Hand-over after the visit to the camera distributor

Their shops sell 35 mm reflex cameras with the M42 screw mount. Amateurs who buy one ask next for a short telephoto for portraits and sport. The distributor wants a manual-focus 135 mm lens, f/3.5 to f/22, that shows a bright finder picture and closes to the chosen f-number by itself at the exposure. It sells at a middle price, 12,000 a year.

**Camera side**
- M42 × 1 thread, reaching 5.5 mm into the camera from the seat. The film lies 45.46 mm behind the seat, and the infinity image must fall there within 0.1 mm.
- The camera pushes a pin 18.3 mm off the axis, which stands 2.8 mm out of the thread's end, and always presses it flush. It has 3 N to spare. f/22 must be reached within 2.5 mm of travel and 50 ms.

**Use**
- Focus from infinity to 1.2 m from the film in less than one turn. The setting must stay put with the lens pointing up or down.
- M49 × 0.75 filters. Polarisers are common, so the filter may not turn during focusing. Stuck filters get 0.5 N m, at any distance setting.
- F-numbers are set by feel, in clicks at f/3.5, f/4 and each full stop after that, with no more than 0.15 N m.
- Bright sky just outside the picture must not veil it.
- Outdoors, −10 to 40 °C, dusty, but not in rain.
- A rear cap that one hand takes off and puts on in a second or two, with 20 N or less.

**Size**
- At most 105 mm from seat to front rim at infinity, 80 mm across and 550 g without the cap.

**Our means**
We have presses, lathes, mills, grinders, a small foundry, plating, painting and anodising, and a clean assembly room. Outside firms supply mouldings, rubber, springs, optical glass, bearings, fasteners, engraving and leather goods.

## Design

## What the camera and the hand ask

At 135 mm, f/3.5 needs a light beam 38.6 mm wide, so the front glass is free over 40 mm. Focusing to 1.2 m takes about 20 mm of extension. I take 26 mm: f²/x + 2f + x = 707 + 271 + 26, or about 1.0 m from the film, for tight portraits.

The forces are small, with one exception. A stuck filter puts 0.5 N m into whatever stops the head from turning, and the worst place is full extension.

## Shorter than a plain long lens

A plain lens has its principal plane 135 − 45 = 90 mm ahead of the seat. With a glass group 20 mm long around that plane and a 6.5 mm rim, it ends near 106 mm, over the limit. A telephoto layout is shorter: a positive front glass, a thick cemented meniscus, then the iris and a weak positive rear glass. The front rim comes to 91.5 mm. The focal length, 135.6 mm, is an estimate to be tested.

Bought glass scatters, so a brass shim between the optical cell and its barrel is chosen for each head. It is nominally 1.5 mm, from a range of 0.3 to 2.7 mm.

## Turning the ring, not the filter

The cheapest focusing mechanism is one thread on which the whole head turns. It would turn the polariser, and carry the iris drive away from the camera's pin. So the head slides on two fixed keys, and only a ring turns.

That ring is a brass nut with two threads. Outside, a right-hand M58 × 0.5 thread in the body is its bearing. Inside, a ten-start left-hand thread of 32 mm lead drives the inner helicoid. The leads add to 32.5 mm, so 288° gives 26 mm. Lugs on the body and the scale sleeve end the turn both ways.

The keys are brass strip, 8 × 1 mm. At full extension 0.5 N m puts 11 N on each, 37 mm ahead of its foot. That twists the foot with about 400 N mm, or 3 × 400 / (8 × 1²) = 150 MPa in shear. In half-hard strip, a temper the drawing has yet to name, yield should begin near 0.7 N m.

## An iris that travels 26 mm

Six spring-steel blades, 0.1 mm thick, each turn on one pin while a slotted drive ring moves a second. A 32° swing takes the opening from 24 mm to a hexagon 3.7 mm across flats. That equals a 3.9 mm hole, a ratio of 6.2, where f/3.5 to f/22 needs 6.3.

The iris moves with the head, but the camera's pin does not. A linkage outside the focus sleeve would have to reach the iris through that sleeve and the nut, which both turn. Instead the levers sit in the rear housing, and a 36 mm iris pin on the drive ring slides through a fork.

At the near limit the fork pushes 32 mm behind the ring's middle. If a plain ring 2.2 mm thick cocked in its bore, each edge would carry 32 / 2.2, or 15 times the push, and it would lock at a dry friction of 0.2. So the ring runs on 78 balls of 1.5 mm, in a vee.

## Letting the camera overrun

The camera always presses the pin flush, but the iris must stop anywhere between f/3.5 and f/22. A rigid lever would jam. So a bell crank follows the pin, and a spring draws the fork lever after it. When the drive ring's second rod meets a pin on the aperture ring, the iris stops and the crank runs on against the spring. f/22 takes 2.0 mm of pin travel.

The drawing spring starts with about 1.3 N on an 8 mm arm, or 10 N mm. The return spring gives 0.36 N on 12.5 mm, or 4.5 N mm. Both forces are estimates.

Until the camera presses the pin, the aperture ring therefore moves only a stop, not the blades. A sprung ball clicks into grooves 0.2 mm deep: 2.6 N × tan(43° + 15° friction) × 30.5 mm = 0.13 N m.

## Light from outside the picture

A black anodised bore still mirrors light at a glancing angle. Three bores behind the iris (rear cell, rear retainer and mount throat) are therefore cut with sharp vee ribs at 0.5 mm pitch.

## Materials and processes

Brass throughout would be simple to thread. But the aluminium pieces weigh about 290 g, and in brass they would add some 600 g. So the housing, body, sleeves and cells are 6061-T6, turned from tube and anodised. Castings would still need every seat and thread turned. The nut stays brass, which runs well on anodised aluminium.

- **Threads:** they need run-outs, and are cut easy to allow for the coat.
- **Levers and bracket:** stamped from 0.8 mm steel, with inside bends of 0.5 mm.
- **Blades:** blanked from hard strip and blackened, with rounded corners.
- **Pins and rivet:** cold headed, with shoulders that set their height.
- **Rear cap:** moulded in LDPE with 1° of draft. Eight ramped nubs snap behind the mount thread, which is quicker than a screwed cap.

Bought parts are the four glasses in three groups, 79 balls, the preset pin and 20 small screws. The three springs are wound to our drawing.

## Putting it together

1. Rivet the blade pins and both rods. Lay blades and drive ring in the optical cell, rear upward, roll in the balls and close with the rear cell.
2. Load the glasses, measure the back focus and choose the shim.
3. Build the levers on their bracket, and screw it into the rear housing over the stop-down pin.
4. Fit click spring, ball and aperture ring to the body. Screw in the greased helicoids and fit the keys.
5. Drop in the head and clamp it with the front tube. Fit the rear housing, guiding the iris pin into the fork.
6. Fit the scale sleeve, set infinity on a collimator and lock it. The tapered sleeve and the cap go on last.

## Against the brief

- **Mount, filter thread, pin position:** met as drawn: M42 × 1 reaching 5.5 mm, M49 × 0.75, and a pin 18.3 mm off the axis, 2.8 mm out of the thread's end. It can travel 3.3 mm, so it goes flush.
- **Infinity within 0.1 mm:** to be tested; shim and scale sleeve give the adjustment.
- **135 mm, f/3.5 to f/22:** to be tested. The corners get an estimated 62 % of the middle's light wide open.
- **1.2 m in under a turn:** met by the sum, about 1.0 m in 288°. At that end the keys still engage by 4 mm, and the iris pin reaches 4 mm past the fork.
- **Setting stays put:** to be tested. The head weighs about 0.25 kg and turns the ring with 13 N mm, which only grease and friction hold.
- **Filter does not turn:** met, as two keys guide the head with 0.1 mm of play. **0.5 N m:** to be tested. By the sum the keys bear it with a margin of only 1.4, and only its clamping and one lock screw keep the front tube from unscrewing. Infinity is easier on the keys, but the brief asks for any distance, so this stays open: the tube must be tightened, with the lens at infinity, so far that it loosens only well above 0.5 N m, and the keys made thicker if they yield at full extension.
- **f/22 within 2.5 mm:** met, 2.0 mm. **3 N and 50 ms:** to be tested; I estimate 2.5 N and 30 ms.
- **Clicks:** seven, at 0.13 N m by the sum; to be tested. The ball's pocket has a thin floor, about 0.4 mm under the drill's point.
- **Veil from bright sky:** to be tested.
- **−10 to 40 °C:** the cold tightens the M58 thread by about 0.006 mm, which its fit allows. The grease's stiffness is to be tested.
- **Dust:** overlapping sleeves only, to be tested. There are no seals, so rain would get in.
- **Cap pull:** about 16 N estimated, against 20 N; to be tested, as is one-handed use in a second or two. The nubs overlap the thread by only 0.35 mm.
- **Size:** met, 91.5 mm long (limit 105) and 70.4 mm across (limit 80).
- **Mass:** met, about 490 g without the cap, where 550 g is allowed: 111 g glass, 290 g aluminium, 80 g brass, the rest steel.
- **Middle price, 12,000 a year:** not costed. Bought parts and machine hours must be added up for that number before release.

design.py (build123d, millimetres) builds the pieces and their assembly, and ends with product, the parts list, where each made piece names the folder of its shop programs. Its other words: bodies: what moves as one, the first standing still; joins: how the copies of a body hold; joints: a tree, each at 0 in the pose drawn; after: joints that move first; holds_by: the pair that keeps a setting, or hand, or load; stops: copies that meet at the end of a range; loops: pins that close a linkage; couples: gears, screws, belts and cables; followers: pushed along until they touch; springs: their two ends; order: each copy with the way it comes from, and how far; show: about six seconds of the product at work; along: threaded on before the wire is fixed; yearly: how many are made in a year; spec: the ratings, loads, sizes and flows of such a product; lead: screwed in along its way. Part 1 of 2:

FILE: design.py
import math

from build123d import *


# Rings and tubes have their origin on the optical axis, level with the mount's shoulder; _Z sizes count from there.
# Threads as (diameter, pitch)
MOUNT = (42, 1)  # M42 x 1 camera mount, its shoulder 45.46 from the film, its start timed to the stop-down pin
FILTER = (49, 0.75)  # M49 x 0.75 filter thread
FOCUS_THREAD, TUBE_THREAD = (58, 0.5), (51, 0.5)
NAME_THREAD, RETAINER_THREAD = (44, 0.5), (30, 0.5)
MALE_EASY, FEMALE_EASY, COAT_GROWTH = 0.03, 0.01, 0.02  # finished threads lie in 6g and 6H; anodised ones are cut easier by the coat
SMALL, LONG = (1.6, 0.35), (2, 0.4)  # screws
SMALL_FREE, LONG_FREE, LONG_SINK, LONG_DEEP = 1.8, 2.2, 4.5, 5  # their clearance holes, countersink and depth of thread
SLIP, RUN, PRESS, DOWEL_PRESS = 0.06, 0.1, 0.09, 0.02  # fits on the diameter
EDGE, LEAD_IN, RELIEF, UNDERCUT = 0.2, 0.4, 1.5, 0.2  # chamfers, and the run-out of a thread

CAP_H, CAP_D, BEAD_D, BEAD_H = 14.5, 43.6, 45.6, 1.8
STEP_D, STEP_Z = 50, 9.5
HOUSING_D, HOUSING_Z = 63.2, 29.5
RING_D, RING_RIM, RING_BAND_Z, RING_LAND, RING_Z = 70.4, 68.8, 30.3, (30.7, 36.9), 37.4
TAPER_D, TAPER_TOP, TAPER_BORE, TAPER_Z = 68.4, 64.6, 63, 53  # its bore passes over the grip
SLEEVE_D, SLEEVE_Z = 61.4, 75
GRIP_D, GRIP_FACE, GRIP_BORE, GRIP_LAND, GRIP_Z = 62.8, 59.6, 54, (75.4, 81.9), 83
TUBE_D, TUBE_Z = 53, 91.5
RING_FLUTES, GRIP_FLUTES = (50, 2, 0.6), (48, 2.2, 0.5)  # count, width, depth
GRIP_PHASE = 1
FLUTE_R = 0.75  # in the corners of the flutes
TICK_W, TICK_DEEP = 1, 0.25

# Glasses: four in three groups, f = 135
FRONT_D, CROWN_D, FLINT_D, REAR_D = 42, 39, 32, 29
FACES = [(85, 64.6), (79.5, 307), (79, 37.4), (62, -523), (55, 26.5), (22, 84.5), (19, 326)]  # vertex, radius
CLEAR = [40, 39, 37.2, 32, 26, 27.4, 27.4]  # each face is free within this diameter
RIB_PITCH, RIB_DEEP = 0.5, 0.3  # the bores behind the iris are ribbed against stray light; the vee grooves overlap to sharp crests

# Focusing
LEAD, STARTS, FOCUS_TURN = 32, 10, 288  # left-hand helicoid, from infinity to 1 m from the film
CREST_D, ROOT_D, THREAD_TIP, THREAD_ANGLE = 54.6, 53.3, 1.43, 30  # the flanks have 0.035 of play, for grease
TOTAL_LEAD = LEAD + FOCUS_THREAD[1]
STROKE = TOTAL_LEAD * FOCUS_TURN / 360
BODY_D, BODY_BORE, BODY_Z, WEB_BORE, WEB_Z, LUG_Z = 61, 58.4, (25.5, 45), 48.4, 33.5, 47.5
COLLAR_D, COLLAR_Z = 65, 38.4
INDEX_SCREW_X, INDEX_SCREW_Z, INDEX_SCREW_ANGLES = 30.5, 41.2, (20, 140)  # their tips key the tapered sleeve to the body
MIDDLE_D, MIDDLE_Z, NUT_Z = 57, (36, 70), 43
INNER_Z, BAND_Z, NECK_D, NECK_Z, SKIRT_BORE, SKIRT_Z = (34, 70.5), 53.5, 50.2, 65, 51.4, 55.2
LUG_ARC, LUG_GAP, SET_Z, SET_ANGLES = (360 - FOCUS_TURN) / 2, 0.5, 50.3, (30, 150, 270)
KEY_T, KEY_W, KEY_X, KEY_TOP, KEY_BEND, KEY_ANGLES = 1, 8, 22.4, 64, 0.8, (80, 260)
KEY_FOOT_X, KEY_SCREWS = 29.7, [(27.3, -1.9), (27.3, 1.9)]
LEDGE_BORE, LEDGE_Z = 45, 38  # the keyways lie in this ledge, and leave the inner helicoid's wall whole
KEYWAY_W, KEYWAY_X, KEYWAY_R, KEYWAY_Z = KEY_W + RUN, 24.3, 0.75, LEDGE_Z + EDGE
LONG_R, LONG_ANGLES = 28.6, (35, 125, 215, 305)
BAY = (25.2, 10, 16)  # between the housing's screw pillars: middle radius, width, arc from a screw
GRIP_SEAT, GRIP_SEAT_Z = 59.6, 81.2

# Optical cell and iris
CELL_D, CELL_Z, CELL_FOOT_Z, FLANGE_D, FLANGE_Z, SHOULDER_Z = 48, (48.5, 86), 54.5, 50, (72, 73.5), 77.5
FLAT_X, SPIGOT_D, SPIGOT_Z, SPIGOT_FIT = KEY_X - 0.3, 42, 47.5, 0.04  # flats pass the keys; the spigot centres the rear cell
LOCATING_ANGLE, LOCATING_Z, LOCATING_SLOT_Z = KEY_ANGLES[0] + 90, 68.5, 65.5  # a screw's head keys the cell to the inner helicoid
LOCK_ANGLE, LOCK_Z, NOSE_D = 345, 75.5, 46.2  # a set screw locks the front tube to the cell's nose
NAME_D, NAME_Z, NAME_NUT_Z = 47.6, (86.5, 87.7), 82.3
REAR_CELL_D, REAR_CELL_Z, RETAINER_NUT_Z, REAR_FLANGE_Z = 32, 15, 17.8, (44.6, 45.8)
CELL_SCREW_R, CELL_SCREW_ANGLES = 22.3, (50, 170, 290)
SPANNER_W, SPANNER_DEEP = 1.5, 0.6
BLADES, IRIS_D, CHAMBER_D, CHAMBER_Z = 6, 24, 40.6, 49.5
BLADE_T, BLADE_STEP, BLADE_Z = 0.1, 0.12, 48.55
BLADE_ARCS = [(14.55, 4.7, 0, 118), (18, 4, 0, 48), (18, 4, 94, 12)]  # band, root and tip: middle radius, width, start, arc
PIVOT_R, DRIVE_PIN, BLADE_HOLE, BLADE_SWING, BLADE_FILLET = 18.8, (17.9, 23), 0.8, 32, 1  # the drive pin by radius and angle
BLADE_PIN_D, BLADE_PIN_L, BLADE_HEAD_D, BLADE_HEAD_H, PIN_HOLE = 1.4, 1.8, 1.6, 0.2, 1.45
DRIVE_D, DRIVE_Z, DRIVE_RIM_BORE, DRIVE_PLATE_Z, SLOT_SPARE = 39.4, (46.1, 48.3), 32, 47.1, 0.2
# The drive ring runs dry on a crowded four-point ball race, which bears the overhang of its two rods
BALL_D, RACE_BALLS, RACE_R, RACE_GAP, RACE_FLOOR_D = 1.5, 78, 20, 0.03, 38.3
ROD_D, ROD_R, ROD_COLLAR, ROD_SLOT = 2, 17.6, (2.8, 1), 3.1
TENON_D, ROD_SINK = 1.2, 0.3  # each rod stands on its collar and is riveted by a slim tenon, which leaves the race its wall
IRIS_PIN_L, PRESET_ROD_L = 36, 42
OVERRUN = 1  # degrees that the rods' slots have to spare past f/22

# Aperture ring
FIRST_CLICK, CLICK_STEP = 3, 5.4  # the slanted slots of the drive ring give one stop for each step
CLICKS = (0, *[FIRST_CLICK + k * CLICK_STEP for k in range(6)])  # f/3.5, 4, 5.6, 8, 11, 16, 22
RING_TURN, PRESET_GAP = CLICKS[-1], 0.5  # at f/3.5 the preset pin stands so many degrees off its rod
IRIS_TURN = RING_TURN + PRESET_GAP
RING_ENDS, LIP_Z = (HOUSING_Z + RUN, RING_Z - RUN), 30.3  # the housing's lip enters the ring as a light trap
PRESET_ANGLE, PRESET_Z, PRESET_D, PRESET_L = 153.7, 32.1, 2.5, 18
BALL_ANGLE, BALL_Z, NOTCH_DEEP = 335, 32, 0.2
POCKET_D, POCKET_X, CLICK_OD, CLICK_WIRE = 1.6, 25.1, 1.4, 0.25
BALL_X = BODY_D / 2 + NOTCH_DEEP - BALL_D / 2
CLICK_L = BALL_X - BALL_D / 2 - POCKET_X

# Stop-down linkage: bell crank and fork lever on one rivet
MOUNT_L, MOUNT_RELIEF, THROAT_D, WELL_D, WELL_Z, FLOOR_Z = 5.5, 1.5, 33, 47, 2, 14.5
SHEET, BEND, HOOK_HOLE, EAR_W, CORNER, FLOAT = 0.8, 0.5, 1, 3.4, 0.5, 0.03
PIN_R, PIN_D, PIN_OUT, PIN_HEAD_D, PIN_HEAD_H = 18.3, 2, 8.3, 3.4, 1  # M42 automatic diaphragm pin; it goes flush before the crank's stop
PIN_GAP = 0.2  # under the crank, so that the iris always opens to its own stop and nothing needs setting
LEVER_X, CRANK_Y, SHORT_ARM, TAIL_ARM, LONG_ARM = 19.8, 2, 7, 8, 36
NOSE_R, BOSS_R, ARM_W = 1.2, 2.8, 3.2
RETURN_ARM, WING, TAB_X, TAB_W, TAB_L = 12.5, (7, 21), 5, 2.4, 1.4  # the lever's two hooks, and its tab, which lies on the crank's tail
FORK_W, FORK_SLOT, TIP_X = 4.8, (1.3, 2.25), 16.4  # the slot: depth to the middle of its round end, width
CRANK_X, BRACKET_X = LEVER_X - SHEET - FLOAT, LEVER_X + SHEET + FLOAT
RIVET_D, RIVET_SHOULDER, RIVET_HEAD_H, RIVET_GRIP = 1.6, 2.4, 0.7, 2 * SHEET + 3 * FLOAT
BRACKET_W, BRACKET_EAR_Y = 4.8, -19.4
BRACKET_FOOT, BRACKET_SCREWS = (28.4, 4.8), [(26.2, CRANK_Y - 2.5), (26.2, CRANK_Y + 2.5)]
RETURN_COIL, OVERTRAVEL_COIL = (2, 0.18), (2.3, 0.25)  # outside diameter, wire

# Rear cap, whose nubs snap into the relief behind the mount thread
CAP_FLOOR, CAP_BORE, CAP_BARB, CAP_RAMP, CAP_FILLET, CAP_DRAFT = 1, 42.2, 0.45, 30, 0.3, 1
NUBS, NUB_L = 8, 9  # straight, so that their ends run out into the wall; the cap goes on and off with about 16 N

# Bought screws
PAN_HEAD, PAN_CROSS, SET_KEY, LONG_KEY, SOCKET_DEEP = (3.2, 1.3, 0, 0.6), (1.6, 0.4), 0.7, 1.3, 0.8
SLOTTED_HEAD, SLOTTED_SLOT = (2.5, 0.9, 0, EDGE), (0.4, 0.45)
SHORT_SCREW_L, PAN_SCREW_L, SET_SCREW_L, INDEX_SCREW_L, LOCATING_SCREW_L, LONG_SCREW_L = 4, 8, 2, 3, 3, 20
BRACKET_SCREW_L = 3  # its blind hole leaves the housing's outer face whole


def polar(r, angle):
    return r * math.cos(math.radians(angle)), r * math.sin(math.radians(angle))


def glass_z(face, d=None):
    """Height of a glass face at a diameter; at its clear diameter, where it is held, if none is given."""
    z, r = FACES[face]
    return z - r + math.copysign(math.sqrt(r * r - ((CLEAR[face] if d is None else d) / 2) ** 2), r)


def asind(ratio):
    return math.degrees(math.asin(ratio))


def upright(x, angle):
    """The place of a lever whose middle plane lies at x, leaning so far toward -y."""
    return Plane.YZ.location * Pos(CRANK_Y, CRANK_Z, x - SHEET / 2) * Rot(0, 0, angle)


RACE_Z, RACE_APEX = sum(DRIVE_Z) / 2, BALL_D / 2 * math.sqrt(2)
ROD_ANGLE = -IRIS_TURN / 2
PRESET_ROD_ANGLE = PRESET_ANGLE - asind((PRESET_D + ROD_D) / 2 / ROD_R) - PRESET_GAP
ROD_SEATS = [polar(ROD_R, 0), polar(ROD_R, PRESET_ROD_ANGLE - ROD_ANGLE)]
SLOT_START = asind((ROD_SLOT - ROD_COLLAR[0]) / 2 / ROD_R)  # the rods' collars meet this end with the iris wide open
LEAN, LEAN_SHUT = (asind((CRANK_Y - polar(ROD_R, a)[1]) / LONG_ARM) for a in (ROD_ANGLE, -ROD_ANGLE))
NOSE_Y, NOSE_DROP = polar(SHORT_ARM, LEAN)
CRANK_Z = WELL_Z + PIN_HEAD_H + PIN_GAP + NOSE_R + NOSE_DROP
SWING = LEAN + asind((CRANK_Z - WELL_Z - ARM_W / 2) / TAIL_ARM)
FORK_SWING = LEAN - LEAN_SHUT
PIN_SHUT, PIN_STROKE = (PIN_GAP + NOSE_DROP + polar(SHORT_ARM, swing - LEAN)[1] for swing in (FORK_SWING, SWING))
PIN_ANGLE = asind((CRANK_Y - NOSE_Y) / PIN_R)
PIN_XY, INDEX_ANGLE = polar(PIN_R, PIN_ANGLE), PIN_ANGLE + 180
CRANK_HOOK = (upright(CRANK_X, LEAN) * Pos(TAIL_ARM, 0, SHEET / 2)).position
RETURN_HOOK, WING_HOOK = ((upright(LEVER_X, LEAN) * Pos(*hook, SHEET / 2)).position for hook in ((0, RETURN_ARM), WING))
BRACKET_HOOK = Vector(LEVER_X, BRACKET_EAR_Y + SHEET / 2, RETURN_HOOK.Z)
# Ribbed bores as (diameter before grooving, height of the first groove, number of grooves)
CELL_RIBS = CLEAR[5], glass_z(5) + RIB_PITCH, 44  # a land stays behind the rear element's seat
RETAINER_RIBS = CLEAR[6] - 2 * RIB_DEEP, REAR_CELL_Z, 8
THROAT_RIBS = THROAT_D - 2 * RIB_DEEP, -MOUNT_L, 16  # they stand inward, and leave the stop-down pin its wall


def steps(z, *lands):
    """A stepped side from the height z on; a land is (diameter, height of its end, chamfer at its start, chamfer at its end)."""
    points = []
    for d, end, *chamfers in lands:
        points += [(d, z, *filter(None, chamfers[:1])), (d, end, *chamfers[1:])]
        z = end
    return points


def solid(outside):
    return outside, [(0, outside[0][1]), (0, outside[-1][1])]


# Turned sections as (outside, inside), each from rear to front in (diameter, height, chamfer)
HOUSING = (
    steps(-MOUNT_L, (MOUNT[0], -MOUNT_RELIEF, 0.7), (40.5, 0), (STEP_D, STEP_Z, EDGE), (HOUSING_D, LIP_Z, EDGE, EDGE)),
    steps(-MOUNT_L, (THROAT_RIBS[0], WELL_Z), (WELL_D, FLOOR_Z), (51.2, BODY_Z[0]), (BODY_D, LIP_Z, 0, EDGE)))
BODY = (
    steps(BODY_Z[0], (BODY_D - RUN, RING_Z, LEAD_IN), (COLLAR_D, COLLAR_Z), (TAPER_BORE - RUN, BODY_Z[1], 0, LEAD_IN), (BODY_D - RUN, LUG_Z)),
    steps(BODY_Z[0], (WEB_BORE, WEB_Z, LEAD_IN), (BODY_BORE, RING_Z), (FOCUS_THREAD[0], BODY_Z[1]), (BODY_BORE, LUG_Z)))
APERTURE_RING = (
    [*steps(RING_ENDS[0], (RING_RIM, RING_BAND_Z)), *steps(RING_LAND[0], (RING_D, RING_LAND[1])), (RING_RIM, RING_ENDS[1])],
    steps(RING_ENDS[0], (HOUSING_D + 2 * RUN, LIP_Z + RUN), (BODY_D, RING_ENDS[1], EDGE, LEAD_IN)))
TAPERED_SLEEVE = (
    [(TAPER_D, RING_Z), (TAPER_TOP, TAPER_Z, EDGE)],
    steps(RING_Z, (COLLAR_D + 0.4, COLLAR_Z), (TAPER_BORE, TAPER_Z, EDGE)))
MIDDLE_HELICOID = (
    steps(MIDDLE_Z[0], (FOCUS_THREAD[0], BODY_Z[1], LEAD_IN), (MIDDLE_D - SLIP, MIDDLE_Z[1], 0, EDGE)),
    steps(MIDDLE_Z[0], (55, NUT_Z), (ROOT_D + RUN, MIDDLE_Z[1], 0, EDGE)))
SCALE_SLEEVE = (
    steps(BODY_Z[1] + LUG_GAP, (SLEEVE_D, SLEEVE_Z), (GRIP_SEAT + PRESS, GRIP_SEAT_Z - EDGE, 0, LEAD_IN)),
    steps(BODY_Z[1] + LUG_GAP, (MIDDLE_D, MIDDLE_Z[1]), (55.4, MIDDLE_Z[1] + 1), (57.6, GRIP_SEAT_Z - EDGE)))
FOCUS_GRIP = (
    [(SLEEVE_D + EDGE, SLEEVE_Z), *steps(GRIP_LAND[0], (GRIP_D, GRIP_LAND[1])), (GRIP_FACE, GRIP_Z)],
    steps(SLEEVE_Z, (GRIP_SEAT, GRIP_SEAT_Z, EDGE), (GRIP_BORE, GRIP_Z, 0, EDGE)))
INNER_HELICOID = (
    steps(INNER_Z[0], (CREST_D, BAND_Z, EDGE), (NECK_D, NECK_Z), (TUBE_THREAD[0], INNER_Z[1], 0, LEAD_IN)),
    steps(INNER_Z[0], (LEDGE_BORE, LEDGE_Z, EDGE), (CELL_D, INNER_Z[1], 0, EDGE)))
FOCUS_SHIM = steps(INNER_Z[1], (FLANGE_D, FLANGE_Z[0])), steps(INNER_Z[1], (CELL_D + RUN, FLANGE_Z[0]))  # chosen for each head, 0.3 to 2.7 thick
FRONT_TUBE = (
    steps(SKIRT_Z, (TUBE_D, TUBE_Z, EDGE, 0.3)),
    steps(SKIRT_Z, (SKIRT_BORE, NECK_Z - EDGE, LEAD_IN))
    + steps(NECK_Z, (TUBE_THREAD[0], INNER_Z[1]), (TUBE_THREAD[0] + UNDERCUT, FLANGE_Z[1]), (CELL_D, SHOULDER_Z), (50.8, CELL_Z[1]), (FILTER[0], TUBE_Z, 0, 0.9)))
OPTICAL_CELL = (
    steps(SPIGOT_Z, (SPIGOT_D - SPIGOT_FIT, CELL_Z[0]), (CELL_D - SLIP, CELL_FOOT_Z, EDGE), (41.5, 66.5), (CELL_D - SLIP, FLANGE_Z[0]),
          (FLANGE_D, FLANGE_Z[1]), (NOSE_D, CELL_Z[1], 0, EDGE)),
    steps(SPIGOT_Z, (CHAMBER_D, CHAMBER_Z, RACE_R + RACE_APEX + RACE_Z - SPIGOT_Z - CHAMBER_D / 2), (IRIS_D, glass_z(4)), (CROWN_D, 73, 0, EDGE),
          (FRONT_D, NAME_NUT_Z - RELIEF), (NAME_THREAD[0] + UNDERCUT, NAME_NUT_Z), (NAME_THREAD[0], CELL_Z[1])))
SPACER = (
    steps(glass_z(2), (FRONT_D - SLIP, glass_z(1), EDGE, EDGE)),
    [*steps(glass_z(2), (CLEAR[2], 75)), (CLEAR[1], glass_z(1))])
NAME_RING = (
    steps(glass_z(0), (NAME_THREAD[0], NAME_Z[0] - RELIEF, LEAD_IN), (NAME_THREAD[0] - 1, NAME_Z[0]), (NAME_D, NAME_Z[1], 0, EDGE)),
    [*steps(glass_z(0), (CLEAR[0], 83)), (42.5, NAME_Z[1])])
REAR_CONE = [(d, RACE_Z - RACE_APEX + d / 2 - RACE_R) for d in (CHAMBER_D, SPIGOT_D)]
REAR_CELL = (
    steps(REAR_CELL_Z, (REAR_CELL_D, REAR_FLANGE_Z[0], EDGE), (CELL_D - SLIP, CELL_Z[0], LEAD_IN, EDGE)),
    steps(REAR_CELL_Z, (RETAINER_THREAD[0], RETAINER_NUT_Z), (RETAINER_THREAD[0] + UNDERCUT, RETAINER_NUT_Z + RELIEF), (REAR_D, glass_z(5)),
          (CLEAR[5], REAR_FLANGE_Z[0]), (IRIS_D + 1, REAR_FLANGE_Z[1]))
    + [(CHAMBER_D, REAR_FLANGE_Z[1]), *REAR_CONE, (SPIGOT_D, CELL_Z[0], EDGE)])
RACE_VEE = [(d, d / 2 - RACE_R + RACE_APEX + RACE_GAP * math.sqrt(2)) for d in (DRIVE_D, RACE_FLOOR_D)]  # diameter, half width
DRIVE_RING = (
    [(DRIVE_D, DRIVE_Z[0]), *[(d, RACE_Z + way * half) for way in (-1, 1) for d, half in RACE_VEE[::-way]], (DRIVE_D, DRIVE_Z[1])],
    steps(DRIVE_Z[0], (DRIVE_RIM_BORE, DRIVE_PLATE_Z), (IRIS_D + 0.4, DRIVE_Z[1])))
REAR_RETAINER = steps(REAR_CELL_Z, (RETAINER_THREAD[0], glass_z(6), LEAD_IN, LEAD_IN)), steps(REAR_CELL_Z, (RETAINER_RIBS[0], glass_z(6)))
IRIS_PIN, PRESET_ROD = (
    solid(steps(DRIVE_Z[0] - length, (ROD_D, DRIVE_Z[0] - ROD_COLLAR[1], LEAD_IN), (ROD_COLLAR[0], DRIVE_Z[0]), (TENON_D, DRIVE_Z[1] - ROD_SINK))
          + [(TENON_D + 2 * ROD_SINK, DRIVE_Z[1])]) for length in (IRIS_PIN_L, PRESET_ROD_L))
STOP_DOWN_PIN = solid(steps(-PIN_OUT - WELL_Z, (PIN_D - RUN, 0, LEAD_IN), (PIN_HEAD_D, PIN_HEAD_H, 0, EDGE)))
BLADE_PIN = solid(steps(-BLADE_T - BLADE_HEAD_H, (BLADE_HEAD_D, -BLADE_T), (BLADE_HOLE, 0), (BLADE_PIN_D, BLADE_PIN_L, 0, EDGE / 2)))
CRANK_RIVET = solid(steps(-RIVET_GRIP - RIVET_HEAD_H, (2 * BOSS_R, -RIVET_GRIP, EDGE), (RIVET_SHOULDER, 0), (RIVET_D, SHEET),
                          (RIVET_SHOULDER, SHEET + RIVET_HEAD_H, 0, EDGE)))


def chamfered(section):
    """The outside and the inside of a section as (diameter, height) points, with their chamfers."""
    sides = []
    for side, other in (section, section[::-1]):
        path = [Vector(p[0] / 2, p[1]) for p in (other[0], *side, other[-1])]
        points = []
        for k, point in enumerate(side, 1):
            ends = [path[k] + (path[k + way] - path[k]).normalized() * point[2] for way in (-1, 1)] if point[2:] else [path[k]]
            points += [(2 * end.X, end.Y) for end in ends]
        sides.append(points)
    return sides


def turned(section):
    outside, inside = chamfered(section)
    with BuildPart() as blank:
        with BuildSketch(Plane.XZ):
            Polygon(*[(d / 2, z) for d, z in outside + inside[::-1]], align=None)
        revolve(axis=Axis.Z)
    return blank.part


def radial(angle, r, z):
    """A place whose z axis points away from the optical axis."""
    return Rot(0, 0, angle) * Pos(r, 0, z) * Rot(0, 90, 0)


def sector(r, start, arc):
    with BuildSketch() as wedge:
        Polygon((0, 0), *[polar(2 * r, start + arc * k / 4) for k in range(5)], align=None)
    return wedge.sketch


def flutes(d, sizes):
    count, width, depth = sizes
    with BuildSketch() as grooves:
        with PolarLocations(d / 2 - depth + 2 * FLUTE_R, count):
            RectangleRounded(4 * FLUTE_R, width, FLUTE_R)
    return grooves.sketch

def rib_grooves(d, first, count):
    with BuildPart() as grooves:
        with BuildSketch(Plane.XZ), Locations(*[(d / 2 + RIB_DEEP, first + k * RIB_PITCH) for k in range(count)]):
            Polygon((0, 0), (-RIB_PITCH, RIB_PITCH), (-RIB_PITCH, -RIB_PITCH), align=None)
        revolve(axis=Axis.Z)
    return grooves.part


def helical_grooves(floor_d, mouth_d, ends, phase):
    """All starts of the helicoid; the first groove's middle crosses +x at the height 'phase'."""
    low = ends[0] - THREAD_TIP
    flare = abs(mouth_d - floor_d) / 2 * math.tan(math.radians(THREAD_ANGLE / 2))
    with BuildPart() as groove:
        with BuildLine():
            Helix(LEAD, ends[1] + THREAD_TIP - low, floor_d / 2, center=(0, 0, low), lefthand=True)
        with BuildSketch(Plane.XZ):
            Polygon(*[(d / 2, low + z) for d, z in ((floor_d, -THREAD_TIP / 2), (mouth_d, -THREAD_TIP / 2 - flare),
                                                   (mouth_d, THREAD_TIP / 2 + flare), (floor_d, THREAD_TIP / 2))], align=None)
        sweep(is_frenet=True)
    return [Rot(0, 0, 360 * ((phase - low) / LEAD + k / STARTS)) * groove.part for k in range(STARTS)]


def strap(path, width, thickness=SHEET, bend=BEND):
    """A bent tongue along a middle line in the XZ plane, the corners of its tip rounded."""
    with BuildPart() as tongue:
        with BuildSketch(Plane.XZ):
            with BuildLine():
                FilletPolyline(*path, radius=bend + thickness / 2)
            trace(line_width=thickness)
        extrude(amount=width / 2, both=True)
        tip = tongue.faces().sort_by_distance((path[-1][0], 0, path[-1][1]))
        fillet(min(tip[:3], key=lambda face: face.area).edges().sort_by(SortBy.LENGTH)[:2], CORNER)
    return tongue.part


def make_rear_housing():
    """Four pillars inside carry its screws."""
    with BuildPart() as housing:
        add(turned(HOUSING))
        add(rib_grooves(*THROAT_RIBS), mode=Mode.SUBTRACT)
        with BuildSketch(Plane.XY.offset(FLOOR_Z)), PolarLocations(0, len(LONG_ANGLES), LONG_ANGLES[0]):
            SlotArc(CenterArc((0, 0), BAY[0], BAY[2], 360 / len(LONG_ANGLES) - 2 * BAY[2]), BAY[1])
        extrude(amount=BODY_Z[0] - FLOOR_Z, mode=Mode.SUBTRACT)
        with Locations(Plane.XY.offset(STEP_Z).reverse()), Locations(*[polar(LONG_R, -a) for a in LONG_ANGLES]):
            Cone(LONG_FREE / 2, LONG_SINK / 2, (LONG_SINK - LONG_FREE) / 2, align=(Align.CENTER, Align.CENTER, Align.MAX), mode=Mode.SUBTRACT)
        with BuildSketch(Plane.XY.offset(STEP_Z)), Locations(*[polar(LONG_R, a) for a in LONG_ANGLES]):
            Circle(LONG_FREE / 2)
        extrude(amount=BODY_Z[0] - STEP_Z, mode=Mode.SUBTRACT)
        with Locations(PIN_XY):
            Hole(PIN_D / 2, MOUNT_L)
        with BuildSketch(Plane.XY.offset(FLOOR_Z)), Locations(*BRACKET_SCREWS):
            Circle(SMALL[0] / 2)
        extrude(amount=-BRACKET_SCREW_L, mode=Mode.SUBTRACT)
    return housing.part


def make_body():
    """The frame, with the keys' screws, the preset pin's notch and the click pocket."""
    with BuildPart() as body:
        add(turned(BODY))
        # the front rim is cut down to one lug, which ends the focus travel both ways
        with BuildSketch(Plane.XY.offset(BODY_Z[1])):
            add(sector(BODY_D, 0, 360 - LUG_ARC))
        extrude(amount=LUG_Z, mode=Mode.SUBTRACT)
        with BuildSketch(Plane.XY.offset(BODY_Z[0])):
            add(preset_notch())
        extrude(amount=WEB_Z - BODY_Z[0], mode=Mode.SUBTRACT)
        with BuildSketch(Plane.XY.offset(BODY_Z[0])), PolarLocations(0, len(KEY_ANGLES), KEY_ANGLES[0]), Locations(*KEY_SCREWS):
            Circle(SMALL[0] / 2)
        extrude(amount=SHORT_SCREW_L, mode=Mode.SUBTRACT)
        with BuildSketch(Plane.XY.offset(BODY_Z[0])), Locations(*[polar(LONG_R, a) for a in LONG_ANGLES]):
            Circle(LONG[0] / 2)
        extrude(amount=LONG_DEEP, mode=Mode.SUBTRACT)
        with Locations(radial(BALL_ANGLE, BODY_D / 2, BALL_Z)):
            Hole(POCKET_D / 2, BODY_D / 2 - POCKET_X)
        with Locations(*[radial(a, TAPER_BORE / 2, INDEX_SCREW_Z) for a in INDEX_SCREW_ANGLES]):
            Hole(SMALL_FREE / 2, TAPER_BORE / 2 - INDEX_SCREW_X)
    return body.part


def preset_notch():
    """The room that the preset pin sweeps; its sides stop the aperture ring."""
    with BuildSketch() as notch:
        add(sector(BODY_D, PRESET_ANGLE, RING_TURN))
        with Locations(Rot(0, 0, PRESET_ANGLE), Rot(0, 0, PRESET_ANGLE + RING_TURN)):
            Rectangle(BODY_D, PRESET_D, align=(Align.MIN, Align.CENTER))
    return notch.sketch


def make_aperture_ring():
    """Fluted outside; click notches in its bore and the hole for the preset pin."""
    with BuildPart() as ring:
        add(turned(APERTURE_RING))
        with BuildSketch():
            add(flutes(RING_D, RING_FLUTES))
        extrude(amount=RING_Z, mode=Mode.SUBTRACT)
        with BuildSketch(Plane.XY.offset(RING_ENDS[1])), Locations(*[polar(BALL_X, BALL_ANGLE - PRESET_ANGLE - a) for a in CLICKS]):
            Circle(BALL_D / 2)
        extrude(amount=LIP_Z - RING_ENDS[1], mode=Mode.SUBTRACT)
        with Locations(radial(0, RING_D / 2, PRESET_Z)):
            Hole((PRESET_D - DOWEL_PRESS) / 2, PRESET_L)
    return ring.part


def make_tapered_sleeve():
    with BuildPart() as sleeve:
        add(turned(TAPERED_SLEEVE))
        with BuildSketch(), Locations(*[polar((TAPER_D + TICK_W) / 2 - TICK_DEEP, PRESET_ANGLE + a) for a in CLICKS]):
            Circle(TICK_W / 2)
        extrude(amount=TAPER_Z, mode=Mode.SUBTRACT)
        with Locations(Rot(0, 0, INDEX_ANGLE) * Pos(TAPER_BORE / 2, 0, TAPER_Z)):
            Box(TAPER_D - TAPER_BORE, TICK_W, 2 * TICK_DEEP, mode=Mode.SUBTRACT)
        with Locations(*[radial(a, TAPER_D / 2, INDEX_SCREW_Z) for a in INDEX_SCREW_ANGLES]):
            Hole(SMALL[0] / 2, TAPER_D - TAPER_BORE)
    return sleeve.part


def make_middle_helicoid():
    with BuildPart() as helicoid:
        add(turned(MIDDLE_HELICOID))
        for groove in helical_grooves(CREST_D + RUN, ROOT_D - RUN, (NUT_Z, MIDDLE_Z[1]), LEAD / STARTS / 2):
            add(groove, mode=Mode.SUBTRACT)
    return helicoid.part


def make_inner_helicoid():
    with BuildPart() as helicoid:
        add(turned(INNER_HELICOID))
        for groove in helical_grooves(ROOT_D, CREST_D + 2 * RUN, (INNER_Z[0], BAND_Z), 0):
            add(groove, mode=Mode.SUBTRACT)
        with BuildSketch():
            RectangleRounded(2 * KEYWAY_X, KEYWAY_W, KEYWAY_R)
        extrude(amount=KEYWAY_Z, mode=Mode.SUBTRACT)
        with BuildSketch(Plane.XY.offset(LOCATING_SLOT_Z)):
            Rectangle(CREST_D, SLOTTED_HEAD[0] + SLIP, rotation=LOCATING_ANGLE - KEY_ANGLES[0], align=(Align.MIN, Align.CENTER))
        extrude(amount=INNER_Z[1] - LOCATING_SLOT_Z, mode=Mode.SUBTRACT)
    return helicoid.part


def make_focus_shim():
    return turned(FOCUS_SHIM)


def make_scale_sleeve():
    with BuildPart() as sleeve:
        add(turned(SCALE_SLEEVE))
        # the rear rim is cut back to the lug that meets the body's
        with BuildSketch():
            add(sector(SLEEVE_D, LUG_ARC, 360 - LUG_ARC))
        extrude(amount=LUG_Z + LUG_GAP, mode=Mode.SUBTRACT)
        with Locations(*[radial(a, SLEEVE_D / 2, SET_Z) for a in SET_ANGLES]):
            Hole(SMALL[0] / 2, SLEEVE_D - MIDDLE_D)
    return sleeve.part


def make_focus_grip():
    with BuildPart() as grip:
        add(turned(FOCUS_GRIP))
        with BuildSketch():
            add(flutes(GRIP_D, GRIP_FLUTES))
        extrude(amount=GRIP_Z, mode=Mode.SUBTRACT)
    return grip.part


def make_front_tube():
    with BuildPart() as tube:
        add(turned(FRONT_TUBE))
        with Locations(radial(LOCK_ANGLE, TUBE_D / 2, LOCK_Z)):
            Hole(SMALL[0] / 2, TUBE_D - CELL_D)
    return tube.part


def key_flats():
    with BuildSketch() as flats:
        with PolarLocations(FLAT_X, len(KEY_ANGLES), KEY_ANGLES[0]):
            Rectangle(KEY_W, CELL_D, align=(Align.MIN, Align.CENTER))
    return flats.sketch


def make_optical_cell():
    with BuildPart() as cell:
        add(turned(OPTICAL_CELL))
        with BuildSketch(Plane.XY.offset(CHAMBER_Z)), PolarLocations(PIVOT_R, BLADES, ROD_ANGLE):
            Circle(PIN_HOLE / 2)
        extrude(amount=glass_z(4) - CHAMBER_Z, mode=Mode.SUBTRACT)
        with BuildSketch(Plane.XY.offset(CELL_Z[0])):
            add(key_flats())
            with Locations(*[polar(CELL_SCREW_R, a) for a in CELL_SCREW_ANGLES]):
                Circle(SMALL[0] / 2)
        extrude(amount=CELL_FOOT_Z - CELL_Z[0], mode=Mode.SUBTRACT)
        with Locations(radial(LOCATING_ANGLE, CELL_D / 2, LOCATING_Z)):
            Hole(SMALL[0] / 2, CELL_D - CROWN_D)
    return cell.part


def make_rear_cell():
    with BuildPart() as cell:
        add(turned(REAR_CELL))
        add(rib_grooves(*CELL_RIBS), mode=Mode.SUBTRACT)
        with BuildSketch(Plane.XY.offset(REAR_FLANGE_Z[0])):
            add(key_flats())
            for angle in (ROD_ANGLE, PRESET_ROD_ANGLE):
                SlotArc(CenterArc((0, 0), ROD_R, angle + SLOT_START, IRIS_TURN + OVERRUN), ROD_SLOT)
            with Locations(*[polar(CELL_SCREW_R, a) for a in CELL_SCREW_ANGLES]):
                Circle(SMALL_FREE / 2)
        extrude(amount=CELL_Z[0] - REAR_FLANGE_Z[0], mode=Mode.SUBTRACT)
    return cell.part


def make_spacer():
    return turned(SPACER)


def slotted_ring(section, z):
    with BuildPart() as ring:
        add(turned(section))
        with Locations((0, 0, z)):
            Box(TUBE_D, SPANNER_W, 2 * SPANNER_DEEP, mode=Mode.SUBTRACT)
    return ring.part


def make_name_ring():
    return slotted_ring(NAME_RING, NAME_Z[1])


def make_rear_retainer():
    with BuildPart() as retainer:
        add(slotted_ring(REAR_RETAINER, REAR_CELL_Z))
        add(rib_grooves(*RETAINER_RIBS), mode=Mode.SUBTRACT)
    return retainer.part


def make_blade():
    with BuildPart() as blade:
        with BuildSketch() as outline:
            for r, width, start, arc in BLADE_ARCS:
                SlotArc(CenterArc((0, 0), r, start, arc), width)
            # the four corners where root and tip leave the band
            (band, width, *_), *lobes = BLADE_ARCS
            corners = [polar(band + width / 2, a) for *_, start, arc in lobes for a in (start - 6, start + arc + 6)]
            fillet([outline.vertices().sort_by_distance(corner)[0] for corner in corners], BLADE_FILLET)
            with Locations(polar(PIVOT_R, 0), polar(*DRIVE_PIN)):
                Circle(BLADE_HOLE / 2, mode=Mode.SUBTRACT)
        extrude(amount=BLADE_T)
    return blade.part


def make_blade_pin():
    return turned(BLADE_PIN)


# Where a blade's drive pin lies on the drive ring, wide open and at f/22; the straight slot between them is the aperture cam
SLOT_OPEN = Vector(polar(*DRIVE_PIN))
SLOT_SHUT = ((SLOT_OPEN - (PIVOT_R, 0)).rotate(Axis.Z, BLADE_SWING) + (PIVOT_R, 0)).rotate(Axis.Z, -IRIS_TURN)
SLOT_WAY = (SLOT_SHUT - SLOT_OPEN).normalized()
SLOT_ENDS = SLOT_OPEN - SLOT_WAY * SLOT_SPARE, SLOT_SHUT + SLOT_WAY * 2 * SLOT_SPARE


def make_drive_ring():
    with BuildPart() as ring:
        add(turned(DRIVE_RING))
        with BuildSketch(), PolarLocations(0, BLADES):
            SlotCenterPoint((SLOT_ENDS[0] + SLOT_ENDS[1]) / 2, SLOT_ENDS[1], PIN_HOLE)
        extrude(amount=DRIVE_Z[1], mode=Mode.SUBTRACT)
        with Locations(*[(*xy, DRIVE_Z[1]) for xy in ROD_SEATS]):
            CounterSinkHole(TENON_D / 2, TENON_D / 2 + ROD_SINK, counter_sink_angle=90)
    return ring.part


def make_iris_pin():
    return turned(IRIS_PIN)


def make_preset_rod():
    return turned(PRESET_ROD)


FORK_ROOT, TAB_ROOT = LONG_ARM - 3, TAB_X - 1.5

FORK_PATH = [(FORK_ROOT, SHEET / 2), (LONG_ARM, SHEET / 2), (LONG_ARM, TIP_X - LEVER_X + SHEET / 2)]
TAB_PATH = [(TAB_ROOT, SHEET / 2), (TAB_X, SHEET / 2), (TAB_X, -TAB_L)]
FORK_PLACE, TAB_PLACE = Rot(0, 0, 90), Pos(0, (ARM_W + TAB_W) / 2)


def lever_plate():
    """The flat of the fork lever: boss, stem, a wing for the overtravel spring, and the roots of fork and tab."""
    with BuildSketch() as plate:
        Circle(BOSS_R)
        Polygon(*[(way * width / 2, y) for way in (1, -1) for width, y in ((ARM_W, 0), (ARM_W, FORK_ROOT - 3), (FORK_W, FORK_ROOT))[::way]], align=None)
        SlotCenterPoint((WING[0] / 2, WING[1]), WING, ARM_W)
        with Locations(TAB_PLACE):
            Rectangle(TAB_ROOT, TAB_W, align=(Align.MIN, Align.CENTER))
        fillet(plate.vertices().filter_by_position(Axis.X, ARM_W / 2 - 0.1, ARM_W / 2 + 0.1).filter_by_position(Axis.Y, 1, FORK_ROOT - 4), CORNER)
        Circle((RIVET_SHOULDER + RUN) / 2, mode=Mode.SUBTRACT)
        with Locations((0, RETURN_ARM), WING):
            Circle(HOOK_HOLE / 2, mode=Mode.SUBTRACT)
    return plate.sketch


def make_fork_lever():
    with BuildPart() as lever:
        extrude(lever_plate(), SHEET)
        add(FORK_PLACE * strap(FORK_PATH, FORK_W))
        add(TAB_PLACE * strap(TAB_PATH, TAB_W))
        with BuildSketch(Plane.XZ.offset(-LONG_ARM)):
            SlotCenterPoint((0, FORK_PATH[-1][1]), (0, FORK_PATH[-1][1] + FORK_SLOT[0]), FORK_SLOT[1])
        extrude(amount=SHEET, both=True, mode=Mode.SUBTRACT)
    return lever.part


def make_bell_crank():
    """Its nose, to -x, hangs down on the pin's head; its tail pulls the overtravel spring, and ends the stroke on the housing's floor."""
    with BuildPart() as crank:
        with BuildSketch() as outline:
            Circle(BOSS_R)
            SlotCenterPoint((TAIL_ARM / 2, 0), (TAIL_ARM, 0), ARM_W)
            SlotCenterPoint((-SHORT_ARM / 2, NOSE_R), (-SHORT_ARM, NOSE_R), 2 * NOSE_R)
            SlotCenterPoint((-SHORT_ARM, NOSE_R / 2), (-SHORT_ARM, 0), 2 * NOSE_R)
            fillet([outline.vertices().sort_by_distance((x, 0))[0] for x in (NOSE_R - SHORT_ARM, -BOSS_R)], CORNER)
            Circle((RIVET_SHOULDER + RUN) / 2, mode=Mode.SUBTRACT)
            with Locations((TAIL_ARM, 0)):
                Circle(HOOK_HOLE / 2, mode=Mode.SUBTRACT)
        extrude(amount=SHEET)
    return crank.part


BRACKET_ROOT, EAR_ROOT = BRACKET_X + SHEET / 2 + BEND + 0.4, BRACKET_EAR_Y + SHEET / 2 + BEND + 0.4
LEG_PATH = [(BRACKET_ROOT, SHEET / 2), (BRACKET_X, SHEET / 2), (BRACKET_X, CRANK_Z - BOSS_R - FLOOR_Z)]
POST_PATH = [(EAR_ROOT, SHEET / 2), (BRACKET_EAR_Y, SHEET / 2), (BRACKET_EAR_Y, BRACKET_HOOK.Z + EAR_W / 2 - FLOOR_Z)]
LEG_PLACE, POST_PLACE = Pos(0, CRANK_Y), Pos(LEVER_X, 0) * Rot(0, 0, 90)


def bracket_foot():
    x, y = BRACKET_FOOT
    with BuildSketch() as foot:
        Polygon((BRACKET_ROOT, CRANK_Y + y), (BRACKET_ROOT, CRANK_Y - y - 2), (LEVER_X - EAR_W / 2, EAR_ROOT + 1), (LEVER_X - EAR_W / 2, EAR_ROOT),
                (LEVER_X + EAR_W / 2, EAR_ROOT), (LEVER_X + EAR_W / 2, EAR_ROOT + 1), (x, CRANK_Y - y), (x, CRANK_Y + y), align=None)
        fillet(foot.vertices().filter_by_position(Axis.Y, EAR_ROOT + 0.5, CRANK_Y + y + 1), CORNER)
        with Locations(*BRACKET_SCREWS):
            Circle(SMALL_FREE / 2, mode=Mode.SUBTRACT)
    return foot.sketch


def make_crank_bracket():
    with BuildPart() as bracket:
        extrude(bracket_foot(), SHEET, dir=(0, 0, 1))
        add(LEG_PLACE * strap(LEG_PATH, BRACKET_W))
        add(POST_PLACE * strap(POST_PATH, EAR_W))
        with Locations(LEG_PLACE * radial(0, BRACKET_X, CRANK_Z - FLOOR_Z)):
            Hole(RIVET_D / 2, SHEET)
        with Locations(Pos(BRACKET_HOOK - (0, 0, FLOOR_Z)) * Rot(90, 0, 0)):
            Hole(HOOK_HOLE / 2, 2 * SHEET)
    return bracket.part


def make_crank_rivet():
    return turned(CRANK_RIVET)


def make_stop_down_pin():
    return turned(STOP_DOWN_PIN)


KEY_ROOT = KEY_X + KEY_T + KEY_BEND + 0.4
KEY_PATH = [(KEY_ROOT, KEY_T / 2), (KEY_X + KEY_T / 2, KEY_T / 2), (KEY_X + KEY_T / 2, KEY_TOP - BODY_Z[0] + KEY_T)]


def key_foot():
    with BuildSketch() as foot:
        with Locations((KEY_ROOT, 0)):
            Rectangle(KEY_FOOT_X - KEY_ROOT, KEY_W, align=(Align.MIN, Align.CENTER))
        fillet(foot.vertices().group_by(Axis.X)[-1], CORNER)
        with Locations(*KEY_SCREWS):
            Circle(SMALL_FREE / 2, mode=Mode.SUBTRACT)
    return foot.sketch


def make_guide_key():
    """Its origin lies on the optical axis, level with the face that its screws bear on."""
    with BuildPart() as key:
        extrude(key_foot(), KEY_T)
        add(strap(KEY_PATH, KEY_W, KEY_T, KEY_BEND))
    return key.part


def make_rear_cap():
    draft, ramp = math.tan(math.radians(CAP_DRAFT)), math.tan(math.radians(CAP_RAMP))
    bore, barb = CAP_BORE / 2, CAP_H - MOUNT_RELIEF - (CAP_BORE - MOUNT[0]) / 2 / ramp
    root, floor = CAP_D / 2 + (CAP_H - BEAD_H) * draft, bore - (barb - CAP_FLOOR) * draft
    with BuildPart() as cap:
        with BuildSketch(Plane.XZ) as section:
            with BuildLine():
                Polyline(((BEAD_D - BEAD_H) / 2, 0), (0, 0), (0, CAP_FLOOR), (floor, CAP_FLOOR), (bore, barb), (bore, CAP_H), (CAP_D / 2, CAP_H), (root, BEAD_H))
                ThreePointArc((root, BEAD_H), (BEAD_D / 2, BEAD_H / 2), ((BEAD_D - BEAD_H) / 2, 0))
            make_face()
            fillet([section.vertices().sort_by_distance(corner)[0] for corner in ((floor, CAP_FLOOR), (root, BEAD_H))], CAP_FILLET)
        revolve(axis=Axis.Z)
        with BuildSketch(*[Plane.XZ.rotated((0, 0, k * 360 / NUBS)) for k in range(NUBS)]):
            Polygon((bore + RUN, barb - RUN / ramp), (bore + RUN, CAP_H), (bore - CAP_BARB, barb + CAP_BARB / ramp), align=None)
        extrude(amount=NUB_L / 2, both=True)
    return cap.part


def spring(od, wire, length):
    return turned((steps(0, (od, length)), steps(0, (od - 2 * wire, length))))


RETURN_L, OVERTRAVEL_L = (BRACKET_HOOK - RETURN_HOOK).length, (WING_HOOK - CRANK_HOOK).length


def make_click_spring():
    return spring(CLICK_OD, CLICK_WIRE, CLICK_L)


def make_return_spring():
    return spring(*RETURN_COIL, RETURN_L)


def make_overtravel_spring():
    return spring(*OVERTRAVEL_COIL, OVERTRAVEL_L)


def glass(face, d, flat=False):
    """A glass between a face and the next; a hollow rear face ends in a flat land."""
    r, rear = (d - SLIP) / 2, CLEAR[face + 1] / 2 if flat else (d - SLIP) / 2
    with BuildPart() as element:
        with BuildSketch(Plane.XZ):
            with BuildLine():
                top = ThreePointArc(*[(x, glass_z(face, 2 * x)) for x in (0, r / 2, r)])
                low = ThreePointArc(*[(x, glass_z(face + 1, 2 * x)) for x in (0, rear / 2, rear)])
                Line(top @ 0, low @ 0)
                Polyline(top @ 1, *[(r, (low @ 1).Y)] * flat, low @ 1)
            make_face()
        revolve(axis=Axis.Z)
    return element.part


def pan_screw(length):
    with BuildPart() as screw:
        add(turned(solid(steps(-length, (SMALL[0], 0, EDGE), PAN_HEAD))))
        with BuildSketch(Plane.XY.offset(PAN_HEAD[1])):
            for angle in (0, 90):
                Rectangle(*PAN_CROSS, rotation=angle)
        extrude(amount=-SOCKET_DEEP, mode=Mode.SUBTRACT)
    return screw.part


def make_locating_screw():
    with BuildPart() as screw:
        add(turned(solid(steps(-LOCATING_SCREW_L, (SMALL[0], 0, EDGE), SLOTTED_HEAD))))
        with Locations((0, 0, SLOTTED_HEAD[1])):
            Box(2 * SLOTTED_HEAD[0], SLOTTED_SLOT[0], 2 * SLOTTED_SLOT[1], mode=Mode.SUBTRACT)
    return screw.part


def socket_screw(outside, key):
    with BuildPart() as screw:
        add(turned(solid(outside)))
        with BuildSketch():
            RegularPolygon(key / 2, 6, major_radius=False)
        extrude(amount=-SOCKET_DEEP, mode=Mode.SUBTRACT)
    return screw.part


def make_housing_screw():
    return socket_screw([(LONG[0], -LONG_SCREW_L, EDGE), (LONG[0], (LONG[0] - LONG_SINK) / 2), (LONG_SINK, 0)], LONG_KEY)


def set_screw(length):
    return socket_screw(steps(-length, (SMALL[0], 0, EDGE)), SET_KEY)


def make_preset_pin():
    return turned(solid(steps(0, (PRESET_D, PRESET_L, EDGE, EDGE))))


def make_ball():
    with BuildPart() as ball:
        Sphere(BALL_D / 2)
    return ball.part


LENS = Pos(0, 0, CAP_H)
IRIS = LENS * Rot(0, 0, ROD_ANGLE)
FLIP = Rot(180, 0, 0)
BLADE_PLACES = [IRIS * Rot(0, 0, k * 360 / BLADES) * Pos(0, 0, BLADE_Z + k * BLADE_STEP) for k in range(BLADES)]
PIVOTS = [place * Pos(PIVOT_R, 0, BLADE_T) for place in BLADE_PLACES]
DRIVE_PINS = [place * Pos(*polar(*DRIVE_PIN)) * FLIP for place in BLADE_PLACES]
KEY_PLACES = [LENS * Rot(0, 0, a) * Pos(0, 0, BODY_Z[0] - KEY_T) for a in KEY_ANGLES]

if __name__ == "__main__":
    blade, blade_pin, key, ball = make_blade(), make_blade_pin(), make_guide_key(), make_ball()
    assembly = Compound(children=[
        LENS * make_body(),  # Body-1
        LENS * make_rear_housing(),  # Rear housing-1
        Location() * make_rear_cap(),  # Rear cap-1
        LENS * make_tapered_sleeve(),  # Tapered sleeve-1
        *[LENS * radial(a, INDEX_SCREW_X + INDEX_SCREW_L, INDEX_SCREW_Z) * set_screw(INDEX_SCREW_L) for a in INDEX_SCREW_ANGLES],  # Index screw
        *[LENS * Pos(*polar(LONG_R, a), STEP_Z) * FLIP * make_housing_screw() for a in LONG_ANGLES],  # Housing screw
        *[place * key for place in KEY_PLACES],  # Guide key
        *[place * Pos(*xy) * FLIP * pan_screw(SHORT_SCREW_L) for place in KEY_PLACES for xy in KEY_SCREWS],  # Key screw
        *[LENS * Pos(*xy, FLOOR_Z + SHEET) * pan_screw(BRACKET_SCREW_L) for xy in BRACKET_SCREWS],  # Bracket screw
        LENS * Rot(0, 0, KEY_ANGLES[0]) * make_middle_helicoid(),  # Middle helicoid-1
        LENS * make_scale_sleeve(),  # Scale sleeve-1
        *[LENS * radial(a, (MIDDLE_D - SLIP) / 2 + SET_SCREW_L, SET_Z) * set_screw(SET_SCREW_L) for a in SET_ANGLES],  # Set screw
        LENS * Rot(0, 0, GRIP_PHASE) * make_focus_grip(),  # Focus grip-1
        LENS * Rot(0, 0, KEY_ANGLES[0]) * make_inner_helicoid(),  # Inner helicoid-1
        LENS * make_front_tube(),  # Front tube-1
        LENS * radial(LOCK_ANGLE, NOSE_D / 2 + INDEX_SCREW_L, LOCK_Z) * set_screw(INDEX_SCREW_L),  # Lock screw-1
        LENS * make_focus_shim(),  # Focus shim-1
        LENS * make_optical_cell(),  # Optical cell-1
        LENS * radial(LOCATING_ANGLE, (CELL_D - SLIP) / 2, LOCATING_Z) * make_locating_screw(),  # Locating screw-1
        LENS * make_rear_cell(),  # Rear cell-1
        *[LENS * Pos(*polar(CELL_SCREW_R, a), REAR_FLANGE_Z[0]) * FLIP * pan_screw(PAN_SCREW_L) for a in CELL_SCREW_ANGLES],  # Pan screw
        LENS * glass(0, FRONT_D, flat=True),  # Front element-1
        LENS * glass(2, CROWN_D),  # Doublet crown-1
        LENS * glass(3, FLINT_D, flat=True),  # Doublet flint-1
        LENS * glass(5, REAR_D, flat=True),  # Rear element-1
        LENS * make_spacer(),  # Spacer-1
        LENS * make_name_ring(),  # Name ring-1
        LENS * make_rear_retainer(),  # Rear retainer-1
        *[place * blade for place in BLADE_PLACES],  # Blade
        *[place * blade_pin for place in PIVOTS + DRIVE_PINS],  # Blade pin
        IRIS * make_drive_ring(),  # Drive ring-1
        *[LENS * Pos(*polar(RACE_R, k * 360 / RACE_BALLS), RACE_Z) * ball for k in range(RACE_BALLS)],  # Race ball
        IRIS * Pos(ROD_SEATS[0]) * make_iris_pin(),  # Iris pin-1
        IRIS * Pos(ROD_SEATS[1]) * make_preset_rod(),  # Preset rod-1
        LENS * Rot(0, 0, PRESET_ANGLE) * make_aperture_ring(),  # Aperture ring-1
        LENS * radial(PRESET_ANGLE, RING_D / 2 - RING_FLUTES[2] - PRESET_L, PRESET_Z) * make_preset_pin(),  # Preset pin-1
        LENS * radial(BALL_ANGLE, BALL_X, BALL_Z) * ball,  # Click ball-1
        LENS * radial(BALL_ANGLE, POCKET_X, BALL_Z) * make_click_spring(),  # Click spring-1
        LENS * Pos(*PIN_XY, WELL_Z) * make_stop_down_pin(),  # Stop-down pin-1
        LENS * Pos(0, 0, FLOOR_Z) * make_crank_bracket(),  # Crank bracket-1
        LENS * upright(CRANK_X, LEAN) * make_bell_crank(),  # Bell crank-1
        LENS * upright(LEVER_X, LEAN) * make_fork_lever(),  # Fork lever-1
        LENS * LEG_PLACE * radial(0, BRACKET_X - SHEET / 2, CRANK_Z) * make_crank_rivet(),  # Crank rivet-1
        LENS * Plane(RETURN_HOOK, z_dir=BRACKET_HOOK - RETURN_HOOK).location * make_return_spring(),  # Return spring-1
        LENS * Plane(CRANK_HOOK, z_dir=WING_HOOK - CRANK_HOOK).location * make_overtravel_spring(),  # Overtravel spring-1
    ])

ALUMINIUM, BLACK, BRIGHT = "aluminium 6061-T6", "black anodised", "aluminium"
UP, DOWN, AXIS = [0, 0, 1], [0, 0, -1], [0, 0, CAP_H]


def thread(size, male, low, high):
    return {"male": male, "d": size[0], "pitch": size[1], "from": [0, 0, low], "to": [0, 0, high]}


def threads(section, *sizes):
    """The threads of a turned piece, each as long as its section stays at that diameter."""
    return [thread(size, male, *ends) for size in sizes for male, side in zip((True, False), chamfered(section))
            if (ends := [z for d, z in side if math.isclose(d, size[0])])]


def made(name, material, finish, **more):
    return {name: {"folder": name.lower().replace(" ", "_").replace("-", "_"), "material": material, "finish": finish, **more}}


def bought_glass(name, grams):
    return {"bought": name, "material": "glass", "finish": "clear glass", "grams": grams}


def copies(name, *numbers):
    return [f"{name}-{n}" for n in numbers]


def ones(*names):
    return [f"{name}-1" for name in names]


def put(names, way, travel):
    return {"put": names, "from": way, "travel": travel}


def outward(angle):
    return [*polar(1, angle), 0]


def world(point):
    return list(Vector(point) + Vector(AXIS))


BLADE_NUMBERS, BALL_NUMBERS = range(1, BLADES + 1), range(1, RACE_BALLS + 1)
BALL_ROW = RACE_BALLS // 6
CRANK_AXLE = world((CRANK_X, CRANK_Y, CRANK_Z))
DOUBLET = "cemented meniscus doublet 39 mm, glasses 569560 and 717295, coated"

product = {
    "name": "Manual-focus 135 mm f/3.5 lens",
    "yearly": 12000,
    "pieces": {
        **made("Body", ALUMINIUM, BLACK, threads=threads(BODY, FOCUS_THREAD)),
        **made("Rear housing", ALUMINIUM, BLACK, threads=threads(HOUSING, MOUNT)),
        **made("Rear cap", "LDPE", "black plastic"),
        **made("Tapered sleeve", ALUMINIUM, BLACK),
        **made("Guide key", "brass C260", "brass"),
        **made("Middle helicoid", "brass C360", "brass", threads=threads(MIDDLE_HELICOID, FOCUS_THREAD)),
        **made("Scale sleeve", ALUMINIUM, BLACK),
        **made("Focus grip", ALUMINIUM, BRIGHT),
        **made("Inner helicoid", ALUMINIUM, BLACK, threads=threads(INNER_HELICOID, TUBE_THREAD)),

        **made("Front tube", ALUMINIUM, BLACK, threads=threads(FRONT_TUBE, TUBE_THREAD, FILTER)),
        **made("Optical cell", ALUMINIUM, BLACK, threads=threads(OPTICAL_CELL, NAME_THREAD)),
        **made("Rear cell", ALUMINIUM, BLACK, threads=threads(REAR_CELL, RETAINER_THREAD)),
        **made("Focus shim", "brass C360", "brass"),
        **made("Spacer", ALUMINIUM, BLACK),
        **made("Name ring", ALUMINIUM, BLACK, threads=threads(NAME_RING, NAME_THREAD)),
        **made("Rear retainer", ALUMINIUM, BLACK, threads=threads(REAR_RETAINER, RETAINER_THREAD)),
        **made("Blade", "spring steel", "blackened steel"),
        **made("Blade pin", "brass C260", "brass", set=True),
        **made("Drive ring", ALUMINIUM, BLACK),
        **made("Iris pin", "stainless steel 304", "stainless steel", set=True),
        **made("Preset rod", "stainless steel 304", "stainless steel", set=True),
        **made("Aperture ring", ALUMINIUM, BRIGHT),
        **made("Stop-down pin", "stainless steel 304", "stainless steel"),
        **made("Crank bracket", "steel DC01", "blackened steel"),
        **made("Bell crank", "steel DC01", "blackened steel"),
        **made("Crank rivet", "brass C260", "brass", set=True),
        **made("Fork lever", "steel DC01", "blackened steel"),
        **made("Click spring", "spring steel", "steel"),
        **made("Return spring", "spring steel", "steel"),
